Builders of small automatic machines turn clamps, flaps and part-flipping arms through three quarters of a circle. They have compressed air at the station, little room and no wish for a gearbox. They need a double-acting pneumatic vane rotary actuator, size 50 in its range, with a shaft out of both ends: one end drives the load, the other a position indicator. It must bolt into brackets and couplings already in use. Air holds the load at the end of the swing. Nobody will oil the air or grease the unit.

The maker is a mid-sized pneumatics firm with its own machining, sheet-metal and assembly departments. It has regular suppliers of extrusions, mouldings, powder-metal parts, castings, pressings, forgings, coatings and standard parts.

| Target | Value |
|---|---|
| Swing | 270°, +4/0 |
| Torque | 5.7 N m at 0.5 MPa; 11.9 N m at 1.0 MPa |
| Fastest swing | 90° in 0.1 s (900°/s) |
| Energy taken at the stop | 0.08 J |
| Load on the driving shaft | 245 N radial at mid-key, 196 N axial |
| Air | filtered, 0.15 to 1.0 MPa; proof 1.5 MPa |
| Temperature | 5 to 60 °C |
| Body, across the shaft | at most 75 x 90 mm |
| Body, between mounting faces | at most 80 mm |
| Mass | at most 0.9 kg |
| Volume | 20,000 a year |
| Cost to make | at most €40 |

| Interface | Size |
|---|---|
| Driving end | 12 g6, 39.5 mm beyond the mounting face; key 4 x 4 x 20, 5 mm from the tip |
| Indicator end | 19.5 mm beyond the face; 10 mm square, 13 mm long |
| Both end faces | pilot 25 h9, 3 mm high; six M6 on a 50 mm circle |
| Through bolts | four M6, on 34 x 66 mm, parallel to the shaft |
| Air | two Rc 1/8 ports on one side, 18 mm apart along the shaft |

---

## How much chamber the torque needs

Torque is pressure times the volume swept per radian. For 11.9 N m at 1.0 MPa the chamber must sweep 11.9 cm³ a radian, plus whatever the seals drag away. The lower pressure asks for more: I allow 1.3 N m for drag at 0.5 MPa, so 5.7 N m takes (5.7 + 1.3)/0.5 = 14.0 cm³.

The through bolts limit the bore. Their holes come within 33.9 mm of the axis, and a seal groove has to fit inside them.

| Option | Result | Verdict |
|---|---|---|
| Two vanes, two stoppers | twice the torque, but each vane has less than 180° | cannot swing 270° |
| One vane, bore 50 | needs a chamber 64 long; with 14 mm of end at each side, 92 mm | over the 80 mm limit |
| One vane, bore 62 | 2.9 mm left to the bolt holes | no room for groove and lands |
| One vane, bore 57, length 42, hub 27 | 13.2 cm³ a radian; after drag 5.3 N m at 0.5 MPa and 11.6 at 1.0 | misses the torque by 0.4 and 0.3 N m |
| One vane, bore 57, length 46, hub 27 | 46 x (28.5² − 13.5²)/2 = 14.5 cm³ a radian; 74 mm long | chosen |

## Where to cut the housing

A stopper cast into the bore would keep a lathe out, so the stopper is a separate piece and the chamber is plainly turned.

A cup with a flat cover puts the joint at the chamber's corner, where the vane's lip has to turn from bore to end wall. I split the chamber at mid-length instead. Both corners keep a 3 mm radius, and the two halves are nearly the same casting.

The price is a seam across the lip's track. The faces are flat and clamp metal to metal right up to the bore, since a centring spigot would leave a slit for air to pass the vane. Two 4 mm dowels align the bores. Each mouth widens by 0.4 mm on the radius over 3 mm to lead the rubber in, and both seals are crowned to fill it.

Four M6 screws at 7 N m give about 5.8 kN each (7/(0.2 x 0.006)), or 23 kN together. Proof pressure over the O-ring's 64 mm circle pushes with 4.8 kN. The screws reach 10.3 mm into body A.

## The air's side load on the bearings

Air on one side of a single vane also pushes the shaft sideways. The worst case is the vane opposite the stopper: 46 x (28.5 + 13.5) x 1.0 MPa = 1,932 N, or 966 N a bearing. The 245 N at mid-key adds 245 x 91.5/60 = 374 N to the nearer one, making about 1,340 N.

- **Plain bushes** at a friction of 0.1 would take 1,932 x 0.1 x 6 mm = 1.2 N m. The torque cannot spare it.
- **6001 ball bearings** are stronger, but 28 mm across. They go in from the chamber, so gland and hub must grow round them. A 31 mm hub cuts the sweep to 13.2 cm³, which is too little.
- **6901 ball bearings**, 12 x 24 x 6, fit behind the 27 mm hub. Their static rating of about 1,460 N leaves a factor of 1.09. That margin stays open: life under this load must be worked out, and a stronger bearing found for the same room if it is short.

Two shoulders trap the shaft between the inner rings with 0.1 mm of float, so the body screws never load the bearings. Axial load passes through a bearing to its seat.

## Vane and shaft

The vane is the motor, direct on the shaft. At 1.0 MPa it bends with 46 x 15 x 7.5 = 5,175 N mm at the hub. A 6 mm vane, 41.6 mm long, sees 21 MPa even without its root fillets. Torsion at 12.9 N m is 42 MPa in the 11.6 mm undercut and about 77 MPa at the keyway, taken over the 9.5 mm circle that is left there. Side loads bend the undercut with 966 x 2.5 + 129 x 57.5 = 9,830 N mm, or 64 MPa; the 129 N is the far bearing's reaction to the load at mid-key. Combined, that is at most about 140 MPa, against a yield of about 300 for C45. Fatigue at the corners of undercut and keyway must still be worked out.

Turned from bar, the shaft would start as 2.3 kg of steel 53 mm across. The cost aim rules that out, so hub, vane and shaft are forged in one.

## Stopping at 270° and starting again

The stopper's flanks stand 44.5° either side of its middle, and the vane carries up to 2 mm of rubber on each face. They touch after 271°, which leaves 0.5° an end, or 0.17 mm at the pad, for castings and mouldings to vary. Their tolerances must be added up, and the flanks set back if they need more. At full pressure the pad takes 12.9 N m/20 mm = 645 N over about 300 mm², or 2.2 MPa.

Each port opens into a bay behind the flat part of the flank, so air reaches a parked vane. At 0.5 MPa air holds the load at the stop with 14.5 x 0.5 = 7.2 N m. On the way back, though, the pad can hide 300 mm² of vane until it lifts, or 300 x 20 mm = 6 cm³ a radian, which cuts the starting torque to about 2.9 N m. The pad needs air grooves, which aren't in the model yet. The ports lie one in each half, 6.5 mm off centre on opposite sides of the stopper's seal. That leaves 2.4 mm between port thread and bolt hole.

In mid-stroke the air pushes the stopper with 46 x 15 x 1.0 = 690 N. Four dowels hold it. Body A's holes locate it and body B's, slightly larger, only prop it, so I count on two dowels: 345 N over 12.6 mm², or 27 MPa.

## Closing every leak past the vane

Two rubber lips wipe the bore and both end walls. A rubber ring at each end of the hub shuts the way round behind it. A rubber frame seals the stopper against bore, end walls and hub.

The lips are squeezed 0.25 mm at the bore and 0.55 mm at the end walls, because thrust shifts the shaft lengthways. More squeeze would seal more surely but cost torque. O-rings seal the shaft, each backed by a steel ring that keeps it off the bearing shield.

## Pieces, materials and processes

| Piece | Material | Process | What it asks of the shape |
|---|---|---|---|
| Body A, body B | aluminium A356-T6 | gravity die casting, turned, drilled, tapped, painted | 1° draft on the block, 2° on the boss; cored slots in the boss |
| Vane shaft | steel C45 | forged, turned, ground, milled, polished, chromed | large root fillets; hub milled, as the vane blocks the lathe |
| Vane seal | NBR | moulded on the shaft | parting between the lips |
| Stopper | aluminium A380 | die casting; ends, holes and groove milled | bays cored from both sides |
| Stopper seal | NBR | compression moulding | parting on a side face |
| Back-up ring | stainless 304 | stamped, tumbled | flat |

Pressure die casting is the cheap route at 20,000 a year and suits the stopper. Round each bearing the halves stay 12 to 13 mm thick between the cored slots, where it tends to leave pores that turning then opens to the air. A gravity die can feed that metal through a riser, and A356 can be hardened. Chamber, gland, bearing seat and split face are turned in one chucking so that they run true.

The pads also have a notch at each outer end, and body B's boss has two round blind recesses.

Bought: bearings, O-rings, dowels, screws, lock washers and key. There is no wiring; two air lines from an outside valve are the only connections.

## Assembly and service

1. Press a bearing into each half; lay in back-up ring and O-ring.
2. Press the two long dowels into body A.
3. Grease the chamber and all rubber for life; an endurance run on dry air must show that the film lasts.
4. Slide the rubbered shaft into body A, then the stopper with its dowels and seal.
5. Lay in the body O-ring and lower body B. The long dowels guide it for 8 mm before it meets the stopper's.
6. Tighten the screws crosswise and press in the key.

Four screws open the unit again. Stopper seal and O-rings can be changed; a worn vane seal means a new shaft.

## Check against the brief

| Target | Verdict |
|---|---|
| 270°, +4/0 | 271° as drawn, tolerances to be added up; pad give at full pressure, estimated at half a degree an end, to be tested |
| 5.7 N m at 0.5 MPa | not shown yet: 14.5 x 0.5 = 7.2, less about 1.3 of seal drag under pressure, gives 5.9; drag to be tested, and above 1.5 the chamber must grow, and the bearings with it; missed when starting from the stop, with about 2.9, until the pad has air grooves |
| 11.9 N m at 1.0 MPa | likely but unproven: 14.5 less about 1.6 gives 12.9, as pressure adds drag; drag to be tested; missed when starting from the stop, with about 6.9, until the pad has air grooves |
| 900°/s | to be tested; 228 cm³/s through an 8.4 mm port is only 4.1 m/s |
| 0.08 J at the stop | to be tested |
| Shaft loads | met statically, bearing factor 1,460/1,340 = 1.09; bearing life and shaft fatigue to be worked out and tested |
| 0.15 MPa minimum | to be tested; the two drags above run back to about 1.0 N m without pressure, and 1.0/14.5 suggests a start at 0.07 MPa, or 1.0/8.5 = 0.12 while the pad hides part of the vane |
| 1.5 MPa proof | to be tested; hoop stress about 1.5 x 28.5/4.1 = 10 MPa; each bearing can then carry 1,450 N from the air alone, a factor of 1.01, so the shaft must be free of outside load; the 245 N would make it about 1,820 N, over the rating, so the buyer must be asked for an unloaded test, or the bearings change |
| 5 to 60 °C | within NBR's range of about -30 to 100 °C; drag when cold to be tested |
| 75 x 90 mm, 80 mm long | met: 67 x 78 mm, 74 mm |
| 0.9 kg | met: about 0.83 kg |
| Interfaces | met as drawn: shaft ends 39.5 and 19.5 mm, pilots 24.98 mm, M6 on 50 mm, bolts on 34 x 66 mm, ports 18 mm apart; the 11.98 mm shaft reaches 12 g6 once chromed |
| €40 at 20,000 a year | not costed; served by near-common castings, the one-piece forging and standard bearings |

The torque and the bearings are the main weak spots. The 46 mm chamber leaves only 0.2 N m to spare at 0.5 MPa, and tests must confirm the drag. The same length holds the bearing factor down to about 1.09, or 1.01 at proof pressure. The other weak spot is the casting where pad meets boss near the port: turning leaves about 3.3 mm of wall there and it is hard to feed, so the first castings get X-rayed.

design.py (build123d, millimetres) builds the pieces and their assembly, and ends with product, the parts list, where each made piece names the folder of its shop programs. Its other words: bodies: what moves as one, the first standing still; joins: how the copies of a body hold; joints: a tree, each at 0 in the pose drawn; stops: copies that meet at the end of a range; order: each copy with the way it comes from, and how far; show: about six seconds of the product at work; stands: false if it is held, hung or bolted down; mounted: what a wall, door or bench holds; in_place: wound, tied or threaded where it sits; yearly: how many are made in a year; spec: the ratings, loads, sizes and flows of such a product; drives: what moves each axis; tools: tool points with their payload.

FILE: design.py
"""Pneumatic vane rotary actuator, size 50: single vane, 270 degrees, double shaft, side ports."""

from math import cos, isclose, radians, sin, sqrt, tan

from build123d import *


# Body halves. Each is built along +Z from the split face, with the port side toward +Y.
WIDTH, HEIGHT = 67, 78
HALF_LENGTH = 24
CORNER_R = 6
DRAFT = 1
UPRIGHT_R, EDGE_R, BLEND_R = 1.3, 0.7, 0.8
PAD_W, PAD_SLOPE = 46, 7
POCKET_Z, POCKET_R, POCKET_FLARE, POCKET_BEVEL = 14, 6.1, 10, 1.4
POCKET_LAND_X, POCKET_LAND_SLOPE = 22.5, 8  # the narrow flat between a screw pocket and the pad's side
NOTCH_Z, NOTCH_W, NOTCH_DEPTH, NOTCH_SLOPE, NOTCH_BEVEL = 18, 15.5, 6.3, 20, 1.3
RECESS_DRAFT = 2
BOSS_D, BOSS_Z, BOSS_DRAFT, BOSS_R = 60, 37, 2, 0.8
PILOT_D, PILOT_Z, PILOT_R = 24.98, 40, 0.5  # 25 h9
SHAFT_HOLE_D = 13
SLOT_R_IN, SLOT_R_OUT, SLOT_ANGLE, SLOT_CORNER_R, SLOT_EDGE = 21, 26, 32, 1.2, 0.3
SLOT_DEPTH, CORE_DRAFT = 10, 3
SLOT_ANGLES = (0, 180, 240, 300)
TOP_SLOT_ANGLES, TOP_CORE_DEPTH = (60, 120), 7.5  # the cores over the stopper's dowels stop short and leave a wall of 3
THREAD_D, THREAD_PITCH, THREAD_SINK_D = 6, 1, 6.6  # M6
TAP_DRILL_D = THREAD_D - THREAD_PITCH
FACE_PCD, FACE_HOLES = 50, 6
FACE_THREAD_DEPTH, FACE_DRILL_DEPTH = 9, 10.6
MOUNT_D, MOUNT_X, MOUNT_Y = 6.5, 34, 66  # through holes for M6 bolts
SCREW_PITCH = WIDTH - 2 * CORNER_R
SCREW_HOLE_D = 6.6
LEAD_IN = 0.3

# Side ports: Rc 1/8 to ISO 7-1, one in each half, 18 apart along the shaft, each on its own side of the stopper seal
PORT_PITCH = 18
PORT_OFFSET = 6.5  # leaves 2.4 between the thread and the mounting hole
PORT_THREAD_D, PORT_THREAD_PITCH = 9.728, 0.907  # the 1:16 taper is drawn straight
PORT_DRILL_D, PORT_SINK_D, PORT_DRILL_DEPTH = 8.4, 10.4, 14  # drilled right through into the chamber
PORT_THREAD_DEPTH = 10.5  # tip to gauge plane of a short Rc 1/8 tap, which leaves 8.2 of full thread
AXIAL_PORT_Y, AXIAL_PORT_EDGE = 21, 0.9

# Chamber, glands and bearing seats. The flat split faces close the seam in the bore metal to metal.
BORE_D, CHAMBER_Z, CHAMBER_R = 57, 23, 3  # 14.5 cm3 a radian
BORE_LEAD, BORE_LEAD_LENGTH = 0.4, 3  # the mouth is wider than the seals, and both are crowned to fill it
GLAND_D = 24.6
BEARING_BORE, BEARING_D, BEARING_W, BEARING_Z = 12, 24, 6, 27  # 6901 ZZ
BEARING_RING_D, BEARING_GAP = 15.8, 0.2  # balls, cage and shields are not drawn
SEAT_D = BEARING_D - 0.01  # M7, a light press: the shoulders of seat and shaft hold the bearing
RELIEF_D, RELIEF_DEPTH = 20, 0.5  # the shoulder touches the outer ring only
BODY_RING_BORE, BODY_RING_CORD, BODY_GLAND_W, BODY_GLAND_DEPTH = 60, 1.5, 2, 1.15
SHAFT_RING_BORE, SHAFT_RING_CORD = 20, 2.5  # squeezed 12%
BACKUP_D, BACKUP_BORE, BACKUP_T = 24.4, 20.5, 0.8
DOWEL_D, DOWEL_LENGTH = 4, 8  # ISO 2338 m6
DOWEL_PITCH, DOWEL_Y = 16, 21  # two in each end of the stopper
SPLIT_DOWEL_PCD, SPLIT_DOWEL_ANGLE = 71, 34  # two across the split, which line up the bores
SPLIT_DOWEL_LENGTH, SPLIT_DOWEL_DEPTH = 16, 12  # they guide body B for 8 before it meets the stopper's dowels
DOWEL_SLIP_D, DOWEL_SLIP_DEPTH = 4.04, 3.5
DOWEL_FREE_D = 4.1  # body A locates the stopper; body B only props its other end
DOWEL_PRESS_D, DOWEL_PRESS_DEPTH, DOWEL_SUNK = 3.98, 5.5, 5

# Vane shaft. It is built along Z from the middle of the chamber, long end toward +Z, vane and key toward +X.
SHAFT_D = BEARING_BORE - 0.02  # 12 g6 once it is plated
SHORT_D = 11.9
LONG_TIP, SHORT_TIP = BOSS_Z + 39.5, BOSS_Z + 19.5
LONG_CHAMFER, SHORT_CHAMFER = 1, 0.4
SQUARE_AF, SQUARE_LENGTH = 10, 13
KEY_W, KEY_LENGTH, KEYWAY_DEPTH, KEY_FROM_TIP = 4, 20, 2.5, 5  # ISO 773 form A
KEYWAY_W, KEY_CHAMFER = KEY_W - 0.03, 0.2  # 4 P9
KEY_Z = LONG_TIP - KEY_FROM_TIP - KEY_LENGTH / 2
JOURNAL_Z = BEARING_Z + BEARING_W + 1
UNDERCUT_D, UNDERCUT_W = 11.6, 1  # run-out for the grinding wheel
END_FLOAT = 0.1  # so that the body screws never load the bearings
SHOULDER_D, SHOULDER_Z = 15, BEARING_Z - END_FLOAT / 2
COLLAR_D, COLLAR_Z, COLLAR_CHAMFER = 20.2, 26.7, 0.5
HUB_D, HUB_Z = 27, 23.3  # the stopper seal's track, polished to Ra 0.2
REBATE_D = 24  # seat of the rubber rings
VANE_T, VANE_R, VANE_Z, VANE_ROOT_R, VANE_CHAMFER = 6, 26.3, 20.8, 10.5, 0.5
CENTRE_D, CENTRE_ANGLE = 2.5, 60  # centre hole in the long end
SWING = 271  # 270 +4/0: the cushions touch here, and each gives about half a degree at full pressure
KEY_ANGLE = 45  # from mid-stroke, where vane and key point straight down

# Vane seal, 70 Shore A
LIP_SQUEEZE, LIP_R, LIP_PITCH, LIP_SLOPE = 0.25, 0.4, 4.4, 45  # round crests, upright toward the air and buttressed behind
LIP_END_SQUEEZE = 0.55  # more than at the bore, so that the lips stay on both end walls when thrust shifts the rotor
RING_SQUEEZE, RING_LAND = 0.5, 0.3  # the narrow crest on each end of the hub
SEAL_GAP = 0.5  # between the rubber's back and the end walls
CUSHION_T, CUSHION_FROM, CUSHION_WRAP, CUSHION_R = 10, 16, 0.7, 0.5  # 2 of rubber on each flank

# Stopper and its seal, built like body B
STOPPER_PLAY, STOPPER_GAP = 0.1, 0.3  # at each milled end; at the cast nose and back
STOPPER_Z = CHAMBER_Z - STOPPER_PLAY
STOPPER_NOSE, STOPPER_W, STOPPER_CHAMFER = HUB_D / 2 + STOPPER_GAP, 30, 2.5  # the cast chamfer clears the chamber's corner radius
SPINE_W, RIB_T, END_RIB_Z = 5.5, 4, 16.2
BAY_Y, BAY_EDGE_R = 20.5, 0.3  # below the bays each flank is one flat face for the cushion
GROOVE_W, GROOVE_DEPTH, GROOVE_R = 3, 2.3, 1  # depth from the sealed walls
FRAME_W, FRAME_SQUEEZE, FRAME_CHAMFER = 2.1, 0.35, 0.75

# Body screws: ISO 4762 M6 x 25 A2-70 on serrated lock washers, tightened to 7 N m
SCREW_LENGTH = 25
HEAD_D, HEAD_H, SOCKET_AF, SOCKET_DEPTH = 10, 6, 5, 3.3
SOCKET_SINK_D, SOCKET_SINK_SLOPE = 6.2, 30
WASHER_D, WASHER_BORE, WASHER_T = 10, 6.4, 0.7  # drawn flat and without its teeth

AXIS_HEIGHT = HEIGHT / 2
FROM_BASE = (Align.CENTER, Align.CENTER, Align.MIN)
FROM_TOP = (Align.CENTER, Align.CENTER, Align.MAX)


def slope(degrees):
    return tan(radians(degrees))


def corner(sketch, x, y):
    """The sketch's vertex nearest to a point."""
    return sketch.vertices().sort_by_distance((x, y, 0))[0]


def screw_places():
    return GridLocations(SCREW_PITCH, SCREW_PITCH, 2, 2)


def mount_places():
    return GridLocations(MOUNT_X, MOUNT_Y, 2, 2)


def face_places():
    return PolarLocations(FACE_PCD / 2, FACE_HOLES, start_angle=90)


def dowel_places():
    return Locations((-DOWEL_PITCH / 2, DOWEL_Y), (DOWEL_PITCH / 2, DOWEL_Y))


def split_dowel_places(hand):
    """hand: 1 in body A, -1 in body B, which faces it."""
    return PolarLocations(SPLIT_DOWEL_PCD / 2, 2, start_angle=hand * SPLIT_DOWEL_ANGLE)


def port_plane():
    """The mouth of a half's side port, with its normal pointing out of the port."""
    return Plane((PORT_OFFSET, HEIGHT / 2 - PORT_PITCH / 2 * slope(DRAFT), PORT_PITCH / 2), x_dir=(0, 0, 1), z_dir=(0, 1, 0))


def block_outline():
    """The block's section at the split: a square with a pad above and below."""
    side, top = WIDTH / 2, HEIGHT / 2
    pad_root = PAD_W / 2 + (top - side) * slope(PAD_SLOPE)
    with BuildSketch() as outline:
        RectangleRounded(WIDTH, WIDTH, CORNER_R)
        Polygon((-pad_root, side), (-pad_root, -side), (-PAD_W / 2, -top), (PAD_W / 2, -top),
                (pad_root, -side), (pad_root, side), (PAD_W / 2, top), (-PAD_W / 2, top), align=None)
        fillet([corner(outline, i * x, j * y) for x, y in ((PAD_W / 2, top), (pad_root, side)) for i in (1, -1) for j in (1, -1)], UPRIGHT_R)
    return outline.sketch


def pocket_outline():
    """The floor of the screw pocket at +X, +Y: round behind the head, bevelled where it opens to the side."""
    centre, side, far = SCREW_PITCH / 2, WIDTH / 2, HEIGHT / 2 + CORNER_R
    foot = (centre - POCKET_R * sin(radians(POCKET_FLARE)), centre - POCKET_R * cos(radians(POCKET_FLARE)))
    bevel = (side - POCKET_BEVEL, foot[1] - (side - POCKET_BEVEL - foot[0]) * slope(POCKET_FLARE))
    with BuildSketch() as outline:
        Polygon(foot, bevel, (far, bevel[1] + bevel[0] - far), (far, far), (POCKET_LAND_X + (far - centre) * slope(POCKET_LAND_SLOPE), far),
                (POCKET_LAND_X, centre), align=None)
        with Locations((centre, centre)):
            Circle(POCKET_R)
        fillet([corner(outline, *bevel), corner(outline, POCKET_LAND_X, centre + POCKET_R * 2 / 3)], UPRIGHT_R)
    return outline.sketch


def notch_outline():
    """The floor of the notch in the upper pad."""
    roof, mouth = ((NOTCH_W / 2 - depth * slope(NOTCH_SLOPE), HEIGHT / 2 - depth) for depth in (NOTCH_DEPTH, NOTCH_BEVEL))
    flank = [roof, mouth, (mouth[0] + NOTCH_DEPTH, mouth[1] + NOTCH_DEPTH)]
    with BuildSketch() as outline:
        Polygon(*flank, *[(-x, y) for x, y in reversed(flank)], align=None)
        fillet([corner(outline, i * x, y) for x, y in (roof, mouth) for i in (1, -1)], UPRIGHT_R)
    return outline.sketch


def tier(outline, height):
    """A prism that leans in from the split by the casting's draft."""
    with BuildPart() as prism:
        extrude(outline, height)
        draft(prism.faces().sort_by(Axis.Z)[1:-1], Plane.XY, DRAFT)
    return prism.part


def recess(outline, floor):
    """A pocket or notch from its floor up through the land, drafted, with a blend round the floor."""
    with BuildPart() as room:
        extrude(Plane.XY.offset(floor) * outline, HALF_LENGTH + 1 - floor)
        draft(room.faces().sort_by(Axis.Z)[1:-1], Plane.XY.offset(floor), -RECESS_DRAFT)
        fillet(room.edges().group_by(Axis.Z)[0], BLEND_R)
    return room.part


def block():
    """The block of one half, with four screw pockets and two notches."""
    pocket, notch = recess(pocket_outline(), POCKET_Z), recess(notch_outline(), NOTCH_Z)
    cores = [pocket, pocket.mirror(Plane.YZ), notch]
    with BuildPart() as part:
        add(tier(block_outline(), HALF_LENGTH))
        with Locations(Rot(0, 0, 0), Rot(0, 0, 180)):
            add(cores, mode=Mode.SUBTRACT)
        fillet(part.edges().group_by(Axis.Z)[-1], EDGE_R)
    return part.part


def boss(stock=0):
    """The round boss and its pilot; the casting has stock on the face and round the pilot."""
    root, face, pilot = BOSS_D / 2, BOSS_Z + stock, PILOT_D / 2 + stock
    rim = root - (face - HALF_LENGTH) * slope(BOSS_DRAFT)
    foot, pilot_foot = root + 1.5 * BOSS_R, pilot + ((PILOT_Z - BOSS_Z) * slope(CORE_DRAFT) if stock else 0)
    with BuildPart() as turned:
        with BuildSketch(Plane.XZ) as section:
            Polygon((0, HALF_LENGTH - 1), (foot, HALF_LENGTH - 1), (foot, HALF_LENGTH), (root, HALF_LENGTH), (rim, face),
                    (pilot_foot, face), (pilot, PILOT_Z + stock), (0, PILOT_Z + stock), align=None)
            fillet([corner(section, root, HALF_LENGTH), corner(section, rim, face)], BOSS_R)
            fillet([corner(section, pilot_foot, face), corner(section, pilot, PILOT_Z + stock)], PILOT_R)
        revolve(axis=Axis.Z)
    return turned.part


def slot_core(depth, stock=0):
    """One curved lightening slot in the boss, about +X, with a flared mouth."""
    def outline(grown):
        reach = 2 * SLOT_R_OUT
        with BuildSketch() as sector:
            Circle(SLOT_R_OUT)
            Circle(SLOT_R_IN, mode=Mode.SUBTRACT)
            Polygon((0, 0), (reach, -reach * slope(SLOT_ANGLE / 2)), (reach, reach * slope(SLOT_ANGLE / 2)), align=None, mode=Mode.INTERSECT)
            fillet(sector.vertices(), SLOT_CORNER_R)
            if grown:
                offset(amount=grown)
        return sector.sketch

    with BuildPart() as core:
        extrude(Plane.XY.offset(BOSS_Z - SLOT_EDGE) * outline(0), SLOT_EDGE - depth, taper=CORE_DRAFT)
        fillet(core.edges().group_by(Axis.Z)[0], PILOT_R)
        loft([Plane.XY.offset(BOSS_Z - SLOT_EDGE) * outline(0), Plane.XY.offset(BOSS_Z) * outline(SLOT_EDGE)], ruled=True)
        if stock:
            extrude(Plane.XY.offset(BOSS_Z) * outline(SLOT_EDGE), stock)
    return core.part


def axial_port_core(stock=0):
    """The blind, cored place of an axial port, down from z = 0."""
    radius, mouth = PORT_DRILL_D / 2, PORT_DRILL_D / 2 + AXIAL_PORT_EDGE
    floor = (radius - (TOP_CORE_DEPTH - AXIAL_PORT_EDGE) * slope(CORE_DRAFT), -TOP_CORE_DEPTH)
    with BuildPart() as core:
        with BuildSketch(Plane.XZ) as section:
            Polygon((0, 0), (0, -TOP_CORE_DEPTH), floor, (radius, -AXIAL_PORT_EDGE), (mouth, 0), align=None)
            fillet([corner(section, *floor), corner(section, radius, -AXIAL_PORT_EDGE)], BLEND_R)
        revolve(axis=Axis.Z)
        if stock:
            Cylinder(mouth, stock, align=FROM_BASE)
    return core.part


def boss_cores(axial_ports, stock=0):
    """What the die leaves hollow in the boss: four deep slots, and at the top the axial ports or two shallow slots."""
    deep = slot_core(SLOT_DEPTH, stock)
    cores = [Rot(0, 0, angle) * deep for angle in SLOT_ANGLES]
    if axial_ports:
        return cores + [Pos(side * PORT_PITCH / 2, AXIAL_PORT_Y, BOSS_Z) * axial_port_core(stock) for side in (1, -1)]
    return cores + [Rot(0, 0, angle) * slot_core(TOP_CORE_DEPTH, stock) for angle in TOP_SLOT_ANGLES]


def chamber():
    """The turned room in one half: chamber, shaft gland, bearing seat and shaft hole."""
    bore, gland, seat, relief, way_out = BORE_D / 2, GLAND_D / 2, SEAT_D / 2, RELIEF_D / 2, SHAFT_HOLE_D / 2
    floor = BEARING_Z + BEARING_W
    with BuildPart() as room:
        with BuildSketch(Plane.XZ) as section:
            Polygon((0, 0), (bore + BORE_LEAD, 0), (bore, BORE_LEAD_LENGTH), (bore, CHAMBER_Z), (gland, CHAMBER_Z),
                    (gland, BEARING_Z), (seat, BEARING_Z + LEAD_IN), (seat, floor), (relief, floor), (relief, floor + RELIEF_DEPTH),
                    (way_out, floor + RELIEF_DEPTH), (way_out, PILOT_Z), (0, PILOT_Z), align=None)
            fillet(corner(section, bore, CHAMBER_Z), CHAMBER_R)
            chamfer(corner(section, gland, CHAMBER_Z), LEAD_IN)
        revolve(axis=Axis.Z)
    return room.part


def hole(d, depth, sink_d=None):
    """A flat-bottomed hole down from z = 0, with a 90 degree lead-in."""
    sink = ((sink_d or d + 2 * LEAD_IN) - d) / 2
    with BuildPart() as tool:
        with BuildSketch(Plane.XZ):
            Polygon((0, 0), (0, -depth), (d / 2, -depth), (d / 2, -sink), (d / 2 + sink, 0), align=None)
        revolve(axis=Axis.Z)
    return tool.part


def body_half(cores, dowel_hole_d):
    """What both halves share."""
    with BuildPart() as half:
        add(block())
        add(boss())
        add(chamber(), mode=Mode.SUBTRACT)
        add(cores, mode=Mode.SUBTRACT)
        with Locations((0, 0, BOSS_Z)), face_places():
            add(hole(THREAD_D, FACE_THREAD_DEPTH, THREAD_SINK_D), mode=Mode.SUBTRACT)
            Cylinder(TAP_DRILL_D / 2, FACE_DRILL_DEPTH, align=FROM_TOP, mode=Mode.SUBTRACT)
        with Locations((0, 0, HALF_LENGTH)), mount_places():
            add(hole(MOUNT_D, HALF_LENGTH), mode=Mode.SUBTRACT)
        with Locations((0, 0, CHAMBER_Z)), dowel_places():
            add(hole(dowel_hole_d, DOWEL_SLIP_DEPTH), rotation=(180, 0, 0), mode=Mode.SUBTRACT)
        with Locations(port_plane().offset(LEAD_IN)):
            add(hole(PORT_THREAD_D, PORT_THREAD_DEPTH + LEAD_IN, PORT_SINK_D + 2 * LEAD_IN), mode=Mode.SUBTRACT)
            Cylinder(PORT_DRILL_D / 2, PORT_DRILL_DEPTH + LEAD_IN, align=FROM_TOP, mode=Mode.SUBTRACT)
    return half.part


def make_body_a():
    """Long-shaft half: groove of the body O-ring, tight dowel holes and the threads of the body screws."""
    half = body_half(boss_cores(axial_ports=False), DOWEL_SLIP_D)
    with BuildPart() as body:
        add(half)
        with BuildSketch():
            Circle(BODY_RING_BORE / 2 + BODY_GLAND_W)
            Circle(BODY_RING_BORE / 2, mode=Mode.SUBTRACT)
        extrude(amount=BODY_GLAND_DEPTH, mode=Mode.SUBTRACT)
        with split_dowel_places(1):
            add(hole(DOWEL_PRESS_D, DOWEL_PRESS_DEPTH), rotation=(180, 0, 0), mode=Mode.SUBTRACT)
        with screw_places():
            add(hole(THREAD_D, POCKET_Z, THREAD_SINK_D), rotation=(180, 0, 0), mode=Mode.SUBTRACT)
    return body.part


def make_body_b():
    """Short-shaft half: sliding dowel holes and the clearance holes of the body screws."""
    half = body_half(boss_cores(axial_ports=True), DOWEL_FREE_D)
    with BuildPart() as body:
        add(half)
        with split_dowel_places(-1):
            add(hole(DOWEL_SLIP_D, SPLIT_DOWEL_DEPTH), rotation=(180, 0, 0), mode=Mode.SUBTRACT)
        with screw_places():
            Cylinder(SCREW_HOLE_D / 2, POCKET_Z, align=FROM_BASE, mode=Mode.SUBTRACT)
    return body.part


def vane_outline(stock=0):
    """Section of hub and vane; the vane runs on past its turned tip."""
    with BuildSketch() as outline:
        Circle(HUB_D / 2 + stock)
        Rectangle(BORE_D / 2 + stock, VANE_T + 2 * stock, align=(Align.MIN, Align.CENTER))
        fillet([corner(outline, HUB_D / 2, side * VANE_T / 2) for side in (1, -1)], VANE_ROOT_R - stock)
    return outline.sketch


def shaft_steps():
    """(radius, z) from the vane's tip to the bearing journal, the same toward both ends."""
    collar = COLLAR_D / 2
    return [(VANE_R, VANE_Z - VANE_CHAMFER), (VANE_R - VANE_CHAMFER, VANE_Z), (REBATE_D / 2, VANE_Z), (REBATE_D / 2, HUB_Z),
            (collar, HUB_Z), (collar, COLLAR_Z - COLLAR_CHAMFER), (collar - COLLAR_CHAMFER, COLLAR_Z), (SHOULDER_D / 2, COLLAR_Z),
            (SHOULDER_D / 2, SHOULDER_Z), (UNDERCUT_D / 2, SHOULDER_Z), (UNDERCUT_D / 2, SHOULDER_Z + UNDERCUT_W), (SHAFT_D / 2, SHOULDER_Z + UNDERCUT_W)]


def plain_shaft():
    """Shaft, hub and vane before flats and keyway."""
    long_end = [(SHAFT_D / 2, LONG_TIP - LONG_CHAMFER), (SHAFT_D / 2 - LONG_CHAMFER, LONG_TIP), (0, LONG_TIP)]
    short_end = [(SHAFT_D / 2, JOURNAL_Z), (SHORT_D / 2, JOURNAL_Z + LEAD_IN), (SHORT_D / 2, SHORT_TIP - SHORT_CHAMFER),
                 (SHORT_D / 2 - SHORT_CHAMFER, SHORT_TIP), (0, SHORT_TIP)]
    with BuildPart() as shaft:
        with BuildSketch(Plane.XZ):
            Polygon(*[(r, -z) for r, z in reversed(shaft_steps() + short_end)], *shaft_steps(), *long_end, align=None)
        revolve(axis=Axis.Z)
        extrude(vane_outline(), LONG_TIP, both=True, mode=Mode.INTERSECT)
    return shaft.part


def make_vane_shaft():
    with BuildPart() as shaft:
        add(plain_shaft())
        with BuildSketch(Plane.XY.offset(-SHORT_TIP)):
            Circle(SHORT_D)
            Rectangle(SQUARE_AF, SQUARE_AF, mode=Mode.SUBTRACT)
        extrude(amount=SQUARE_LENGTH, mode=Mode.SUBTRACT)
        with BuildSketch(Plane.YZ.offset(BEARING_BORE / 2 - KEYWAY_DEPTH)), Locations((0, KEY_Z)):
            SlotOverall(KEY_LENGTH, KEYWAY_W, rotation=90)
        extrude(amount=KEY_W, mode=Mode.SUBTRACT)
        with Locations((0, 0, LONG_TIP)):
            Cone(0, CENTRE_D / 2, CENTRE_D / 2 / slope(CENTRE_ANGLE / 2), align=FROM_TOP, mode=Mode.SUBTRACT)
    return shaft.part


def seal_crest(inner, outer, end):
    """The line of a seal along one end wall, the bore with its lead-ins, and the other end wall, as (radius, z)."""
    half = [(inner, end), (outer, end), (outer, BORE_LEAD_LENGTH)]
    with BuildLine() as crest:
        Polyline(*half, (outer + BORE_LEAD, 0), *[(r, -z) for r, z in reversed(half)])
        fillet([corner(crest, outer, z) for z in (end, -end)], CHAMBER_R + end - CHAMBER_Z)
    return Wire(crest.edges())


def lip_section():
    """Two lips on their back, across the vane; their crests stand at y = 0."""
    back, flank = -LIP_END_SQUEEZE - SEAL_GAP, LIP_PITCH / 2 + LIP_R
    peak = LIP_R / slope((90 - LIP_SLOPE) / 2) - LIP_R
    half = [(VANE_T / 2, -CHAMBER_R), (VANE_T / 2, back), (flank, back), (flank, peak), (flank - (peak - back) / slope(LIP_SLOPE), back)]
    with BuildSketch() as section:
        Polygon(*half, *[(-x, y) for x, y in reversed(half)], align=None)
        fillet(section.vertices().group_by(Axis.Y)[-1], LIP_R)
    return section.sketch


def hub_ring():
    """The rubber ring in the rebate of one end of the hub. Its crest closes the corner under the stopper seal."""
    inner, outer, crest, back = REBATE_D / 2, HUB_D / 2, CHAMBER_Z + RING_SQUEEZE, CHAMBER_Z - SEAL_GAP
    with BuildPart() as ring_part:
        with BuildSketch(Plane.XZ):
            Polygon((inner, VANE_Z), (outer, VANE_Z), (outer, crest), (outer - RING_LAND, crest),
                    (outer - RING_LAND - (crest - back) / slope(LIP_SLOPE), back), (inner, back), align=None)
        revolve(axis=Axis.Z)
    return ring_part.part


def make_vane_seal():
    """Rubber bonded round the vane: two lips, a cushion on each flank and a ring on each end of the hub"""
    tip, end = sqrt((BORE_D / 2 + LIP_SQUEEZE) ** 2 - (LIP_PITCH / 2) ** 2), CHAMBER_Z + LIP_END_SQUEEZE
    path = Plane.XZ * seal_crest(REBATE_D / 2, tip, end)
    section = Plane((REBATE_D / 2, 0, end), x_dir=(0, 1, 0), z_dir=(1, 0, 0)) * lip_section()
    with BuildPart() as cushion, Locations((CUSHION_FROM, 0, 0)):
        Box(VANE_R + CUSHION_WRAP - CUSHION_FROM, CUSHION_T, 2 * (VANE_Z + CUSHION_WRAP), align=(Align.MIN, Align.CENTER, Align.CENTER))
        fillet(cushion.edges(), CUSHION_R)
    with BuildPart() as seal:
        sweep(section, path, transition=Transition.RIGHT)
        Cylinder(HUB_D / 2 - RING_LAND / 2, 4 * CHAMBER_Z, mode=Mode.SUBTRACT)
        add(cushion.part)
        add(plain_shaft(), mode=Mode.SUBTRACT)
        with Locations(Rot(0, 0, 0), Rot(180, 0, 0)):
            add(hub_ring())
    return seal.part


def stopper_casting(stock=0):
    """A sector, cored from both sides, whose flanks lie flat against the vane's cushions at both ends of the swing."""
    half, back, end = STOPPER_W / 2, BORE_D / 2 - STOPPER_GAP, STOPPER_Z + stock
    flank = (360 - SWING) / 2
    apex = CUSHION_T / 2 / sin(radians(flank))
    nose_x = (STOPPER_NOSE - apex) / (1 / slope(flank) - slope(DRAFT))
    side = [(nose_x, apex + nose_x / slope(flank)), (half, apex + half / slope(flank)), (half, BORE_D / 2)]
    bay_z, bay_length = (END_RIB_Z + RIB_T / 2) / 2, END_RIB_Z - RIB_T / 2
    with BuildPart() as sector:
        Cylinder(back, 2 * end)
        chamfer(sector.edges().filter_by(GeomType.CIRCLE), STOPPER_CHAMFER + stock)
        with BuildSketch():
            Polygon((0, STOPPER_NOSE), *side, *[(-x, y) for x, y in reversed(side)], align=None)
        extrude(amount=end, both=True, mode=Mode.INTERSECT)
        with Locations(*[Plane((way * SPINE_W / 2, BAY_Y, z), x_dir=(0, 1, 0), z_dir=(way, 0, 0)) for way in (1, -1) for z in (bay_z, -bay_z)]):
            add(stopper_bay(bay_length), mode=Mode.SUBTRACT)
        in_flanks = sector.edges(Select.NEW).filter_by(lambda edge: isclose(edge.center().Y, apex + abs(edge.center().X) / slope(flank), abs_tol=0.01))
        fillet(in_flanks, BAY_EDGE_R)
    return sector.part


def stopper_bay(length):
    """The room between two ribs, through which the air passes from the port to the vane."""
    with BuildPart() as bay:
        with BuildSketch():
            RectangleRounded(HUB_D / 2, length, GROOVE_R, align=(Align.MIN, Align.CENTER))
        extrude(amount=STOPPER_W / 2)
        draft(bay.faces().sort_by(Axis.Z)[1:-1], Plane.XY, -CORE_DRAFT)
        fillet(bay.edges().group_by(Axis.Z)[0], BLEND_R)
    return bay.part


def groove_floor():
    """The floor of the seal groove, which runs all round the stopper."""
    with BuildSketch(Plane.YZ) as floor, Locations(((BORE_D + HUB_D) / 4, 0)):
        RectangleRounded((BORE_D - HUB_D) / 2 - 2 * GROOVE_DEPTH, 2 * (CHAMBER_Z - GROOVE_DEPTH), GROOVE_R)
    return floor.sketch


def make_stopper():
    """The fixed barrier between the two ports, with its seal groove and dowel holes"""
    with BuildPart() as groove:
        Box(GROOVE_W, 2 * BORE_D, 2 * BORE_D)
        extrude(groove_floor(), GROOVE_W, both=True, mode=Mode.SUBTRACT)
    with BuildPart() as stopper:
        add(stopper_casting())
        add(groove.part, mode=Mode.SUBTRACT)
        for turn in (0, 180):
            with Locations(Rot(0, turn, 0) * Pos(0, 0, STOPPER_Z)), dowel_places():
                add(hole(DOWEL_PRESS_D, DOWEL_PRESS_DEPTH), mode=Mode.SUBTRACT)
    return stopper.part


def make_stopper_seal():
    """A rubber frame that presses on the bore, both end walls and the hub"""
    crest = seal_crest(HUB_D / 2 - FRAME_SQUEEZE, BORE_D / 2 + FRAME_SQUEEZE, CHAMBER_Z + FRAME_SQUEEZE)
    with BuildPart() as frame:
        with BuildSketch(Plane.YZ):
            with BuildLine():
                add(crest)
                Line(crest @ 0, crest @ 1)
            make_face()
        extrude(amount=FRAME_W / 2, both=True)
        chamfer(frame.edges().group_by(Axis.X)[0] + frame.edges().group_by(Axis.X)[-1], FRAME_CHAMFER)
        extrude(groove_floor(), FRAME_W, both=True, mode=Mode.SUBTRACT)
    return frame.part


def ring(d, bore, height):
    with BuildPart() as part:
        with BuildSketch():
            Circle(d / 2)
            Circle(bore / 2, mode=Mode.SUBTRACT)
        extrude(amount=height)
    return part.part


def make_back_up_ring():
    return ring(BACKUP_D, BACKUP_BORE, BACKUP_T)


def make_bearing_inner_ring():
    return ring(BEARING_RING_D, BEARING_BORE, BEARING_W)


def make_bearing_outer_ring():
    with BuildPart() as outer:
        add(ring(BEARING_D, BEARING_RING_D + BEARING_GAP, BEARING_W))
        chamfer(outer.edges().filter_by(GeomType.CIRCLE).group_by(SortBy.RADIUS)[-1], LEAD_IN)
    return outer.part


def o_ring(bore, cord):
    with BuildPart() as torus:
        Torus((bore + cord) / 2, cord / 2)
    return torus.part


def make_shaft_o_ring():
    return o_ring(SHAFT_RING_BORE, SHAFT_RING_CORD)


def make_body_o_ring():
    return o_ring(BODY_RING_BORE, BODY_RING_CORD)


def pin(length):
    with BuildPart() as part:
        Cylinder(DOWEL_D / 2, length, align=FROM_BASE)
        chamfer(part.edges().filter_by(GeomType.CIRCLE), DOWEL_D / 10)
    return part.part


def make_dowel():
    return pin(DOWEL_LENGTH)


def make_split_dowel():
    return pin(SPLIT_DOWEL_LENGTH)


def make_key():
    with BuildPart() as key:
        with BuildSketch(Plane.YZ):
            SlotOverall(KEY_LENGTH, KEY_W, rotation=90)
        extrude(amount=KEY_W)
        chamfer(key.edges().group_by(Axis.X)[0] + key.edges().group_by(Axis.X)[-1], KEY_CHAMFER)
    return key.part


def make_lock_washer():
    return ring(WASHER_D, WASHER_BORE, WASHER_T)


def make_body_screw():
    with BuildPart() as screw:
        Cylinder(HEAD_D / 2, HEAD_H, align=FROM_BASE)
        fillet(screw.edges().sort_by(Axis.Z)[-1], THREAD_D / 10)
        Cylinder(THREAD_D / 2, SCREW_LENGTH, align=FROM_TOP)
        chamfer(screw.edges().sort_by(Axis.Z)[0], THREAD_D / 10)
        with BuildSketch(Plane.XY.offset(HEAD_H)):
            RegularPolygon(SOCKET_AF / 2, 6, major_radius=False, rotation=30)
        extrude(amount=-SOCKET_DEPTH, mode=Mode.SUBTRACT)
        with Locations((0, 0, HEAD_H)):
            Cone(0, SOCKET_SINK_D / 2, SOCKET_SINK_D / 2 * slope(SOCKET_SINK_SLOPE), align=FROM_TOP, mode=Mode.SUBTRACT)
    return screw.part


SHORT_END = Pos(0, 0, AXIS_HEIGHT) * Rot(90, 0, 0)
LONG_END = SHORT_END * Rot(0, 180, 0)
ENDS = (LONG_END, SHORT_END)
ROTOR = LONG_END * Rot(0, 0, KEY_ANGLE - 90)

if __name__ == "__main__":
    dowel, split_dowel, screw, washer = make_dowel(), make_split_dowel(), make_body_screw(), make_lock_washer()
    outer_ring, inner_ring = make_bearing_outer_ring(), make_bearing_inner_ring()
    back_up_ring, shaft_o_ring = make_back_up_ring(), make_shaft_o_ring()
    in_stopper = [end * at * Pos(0, 0, STOPPER_Z - DOWEL_SUNK) for end in ENDS for at in dowel_places()]
    across_split = [LONG_END * at * Pos(0, 0, DOWEL_SUNK - SPLIT_DOWEL_LENGTH) for at in split_dowel_places(1)]
    assembly = Compound(children=[
        LONG_END * make_body_a(),  # Body A-1
        SHORT_END * make_body_b(),  # Body B-1
        ROTOR * make_vane_shaft(),  # Vane shaft-1
        ROTOR * make_vane_seal(),  # Vane seal-1
        ROTOR * Pos(BEARING_BORE / 2 - KEYWAY_DEPTH, 0, KEY_Z) * make_key(),  # Key-1
        SHORT_END * make_stopper(),  # Stopper-1
        SHORT_END * make_stopper_seal(),  # Stopper seal-1
        *[at * dowel for at in in_stopper],  # Dowel
        *[at * split_dowel for at in across_split],  # Split dowel
        *[end * Pos(0, 0, BEARING_Z) * outer_ring for end in ENDS],  # Bearing outer ring
        *[end * Pos(0, 0, BEARING_Z) * inner_ring for end in ENDS],  # Bearing inner ring
        *[end * Pos(0, 0, BEARING_Z - BACKUP_T) * back_up_ring for end in ENDS],  # Back-up ring
        *[end * Pos(0, 0, BEARING_Z - BACKUP_T - SHAFT_RING_CORD / 2) * shaft_o_ring for end in ENDS],  # Shaft O-ring
        LONG_END * Pos(0, 0, BODY_GLAND_DEPTH / 2) * make_body_o_ring(),  # Body O-ring-1
        *[SHORT_END * at * Pos(0, 0, POCKET_Z) * washer for at in screw_places()],  # Lock washer
        *[SHORT_END * at * Pos(0, 0, POCKET_Z + WASHER_T) * screw for at in screw_places()],  # Body screw
    ])


def copies(name, count):
    return [f"{name}-{n + 1}" for n in range(count)]


def point(place, x=0, y=0, z=0):
    return [round(v, 3) for v in (place * Pos(x, y, z)).position]


def loaded_half(name, body, n, way):
    """Steps that put a bearing, its back-up ring and its O-ring into one half."""
    return {"group": name, "steps": [
        {"put": [body]},
        {"put": [f"Bearing outer ring-{n}", f"Bearing inner ring-{n}"], "from": way, "travel": 40},
        {"put": [f"Back-up ring-{n}"], "from": way, "travel": 35},
        {"put": [f"Shaft O-ring-{n}"], "from": way, "travel": 35}]}


FRONT, REAR = [0, -1, 0], [0, 1, 0]
KEY_WAY = [-sin(radians(KEY_ANGLE)), 0, -cos(radians(KEY_ANGLE))]
STROKE = [-SWING / 2 - KEY_ANGLE, SWING / 2 - KEY_ANGLE]
BODY_PAINT = "#c6c2b8 paint"

product = {
    "name": "Pneumatic vane rotary actuator, size 50",
    "yearly": 20000,
    "pieces": {
        # The halves are cast in a gravity die: the solid ring round each bearing is 12 to 13 thick, and the pressure die takes under 10
        # Their grade is A356-T6, hardened before it is machined
        "Body A": {"folder": "body_a", "material": "aluminium A356", "finish": BODY_PAINT},
        "Body B": {"folder": "body_b", "material": "aluminium A356", "finish": BODY_PAINT},
        "Vane shaft": {"folder": "vane_shaft", "material": "steel C45", "finish": "chrome"},
        "Vane seal": {"folder": "vane_seal", "material": "rubber NBR", "finish": "black rubber"},
        "Stopper": {"folder": "stopper", "material": "aluminium A380", "finish": "aluminium"},
        "Stopper seal": {"folder": "stopper_seal", "material": "rubber NBR", "finish": "black rubber"},
        "Back-up ring": {"folder": "back_up_ring", "material": "stainless steel 304", "finish": "stainless steel"},
        "Key": {"bought": "parallel key ISO 773 A 4x4x20", "material": "steel C45", "finish": "steel", "grams": 2.4},
        "Dowel": {"bought": "ISO2338 4x8"},
        "Split dowel": {"bought": "ISO2338 4x16"},
        "Bearing outer ring": {"bought": "BEARING 6901"},
        "Bearing inner ring": {"bought": "BEARING 6901"},
        "Shaft O-ring": {"bought": "ORING 20x2.5", "material": "rubber NBR"},
        "Body O-ring": {"bought": "ORING 60x1.5", "material": "rubber NBR"},
        "Lock washer": {"bought": "serrated lock washer 6.4x10x0.7", "material": "spring steel", "finish": "zinc steel", "grams": 0.25},
        "Body screw": {"bought": "ISO4762 M6x25", "material": "stainless steel 304", "finish": "stainless steel"},
    },
    "bodies": {
        "housing": ["Body A-1", "Body B-1"],
        # The inner rings slide on their journals, and only friction takes them round
        "rotor": ["Vane shaft-1", "Vane seal-1", "Key-1", *copies("Bearing inner ring", 2)],
    },
    "joins": [
        ["Vane seal-1", "Vane shaft-1", "overmould"],
        ["Key-1", "Vane shaft-1", "press"],
        ["Bearing outer ring-1", "Body A-1", "press"],
        ["Bearing outer ring-2", "Body B-1", "press"],
        *[[name, "Stopper-1", "press"] for name in copies("Dowel", 4)],
        *[[name, "Body A-1", "press"] for name in copies("Split dowel", 2)],
    ],
    "joints": [{"name": "swing", "type": "hinge", "on": "housing", "moves": "rotor", "at": point(LONG_END), "axis": REAR, "range": STROKE}],
    "stops": [{"joint": "swing", "at": end, "between": ["Vane seal-1", "Stopper-1"]} for end in STROKE],
    # Supply: filtered air at 0.15 to 1.0 MPa from an outside 5/2 valve; there are no electrics, brake or encoder.
    # The vane is the motor: 14.5 cm3 a radian less the drag of the seals; rated at 0.5 MPa, peak at 1.0 MPa.
    "drives": [{"joint": "swing", "by": ["Body B-1", "Vane shaft-1"], "rated": 5.7, "peak": 11.9, "speed": 900, "brake": False}],
    "tools": [{"on": "Vane shaft-1", "at": point(ROTOR, z=KEY_Z), "payload_kg": 25}],  # the payload is the allowed radial load on the shaft, 245 N
    "order": [
        loaded_half("long half", "Body A-1", 1, FRONT),
        {"put": ["@long half"]},
        {"put": copies("Split dowel", 2), "from": FRONT, "travel": 10},
        {"group": "vane", "steps": [{"put": ["Vane shaft-1"]}, {"put": ["Vane seal-1"], "in_place": "poured"}]},
        # Bore, end walls, hub, glands and all rubber get a film of lithium grease that suits NBR, for life, before they meet.
        {"put": ["@vane"], "from": FRONT, "travel": 82},
        {"group": "stopper", "steps": [
            {"put": ["Stopper-1"]},
            {"put": ["Dowel-1", "Dowel-2"], "from": REAR, "travel": 10},
            {"put": ["Dowel-3", "Dowel-4"], "from": FRONT, "travel": 10},
            # The frame is stretched over one end of the stopper and rolled into its groove
            {"put": ["Stopper seal-1"], "from": [1, 0, 0], "travel": 20}]},
        {"put": ["@stopper"], "from": FRONT, "travel": 89},
        {"put": ["Body O-ring-1"], "from": FRONT, "travel": 62},
        loaded_half("short half", "Body B-1", 2, REAR),
        # The shaft centres body B, and two rods of the fixture in the mounting holes clock it until the split dowels take over.
        {"put": ["@short half"], "from": FRONT, "travel": 64},
        *[{"group": f"screw {n}", "steps": [{"put": [f"Body screw-{n}"]}, {"put": [f"Lock washer-{n}"], "from": REAR, "travel": 30}]} for n in (1, 2, 3, 4)],
        *[{"put": [f"@screw {n}"], "from": FRONT, "travel": 40} for n in (1, 4, 2, 3)],
        {"put": ["Key-1"], "from": KEY_WAY, "travel": 10},
    ],
    "show": [
        {"move": {"swing": STROKE[1]}, "seconds": 0.8},
        {"move": {"swing": STROKE[0]}, "seconds": 1.8},
        {"move": {"swing": STROKE[1]}, "seconds": 1.8},
        {"move": {"swing": STROKE[0]}, "seconds": 0.8},
        {"move": {"swing": 0}, "seconds": 1},
    ],
    "stands": False,
    "mounted": ["Body A-1"],  # by its face threads or the four through holes
    "spec": {
        "size": [133, WIDTH, HEIGHT],
        "grams": 830,
        "mates": [["Body A-1", "PCD 50"], ["Body B-1", "PCD 50"], ["Body A-1", "Rc1/8"], ["Body B-1", "Rc1/8"]],
        # Each port feeds the chamber on its own side of the stopper; out lies in that chamber, and the air leaves by the same port
        "flows": [{"of": "air", "bar": 10, "bore": 3, "in": point(end * port_plane().location, z=-1),
                   "out": point(end, (BORE_D + HUB_D) / 4)} for end in ENDS],
        "work": [{"drive": "swing", "by": "fluid", "out": "swing", "travel": SWING, "newtons": 11900, "rated": 14400}],
        "loads": [
            {"on": "Vane shaft-1", "newtons": 245, "way": [0, 0, -1], "at": point(ROTOR, z=KEY_Z)},
            {"on": "Vane shaft-1", "newtons": 196, "way": FRONT, "at": point(ROTOR, z=LONG_TIP)},
            {"joint": "swing", "newton_metres": 11.9},
            {"in": "Body A-1", "bar": 15},
            {"in": "Body B-1", "bar": 15},
        ],
    },
}
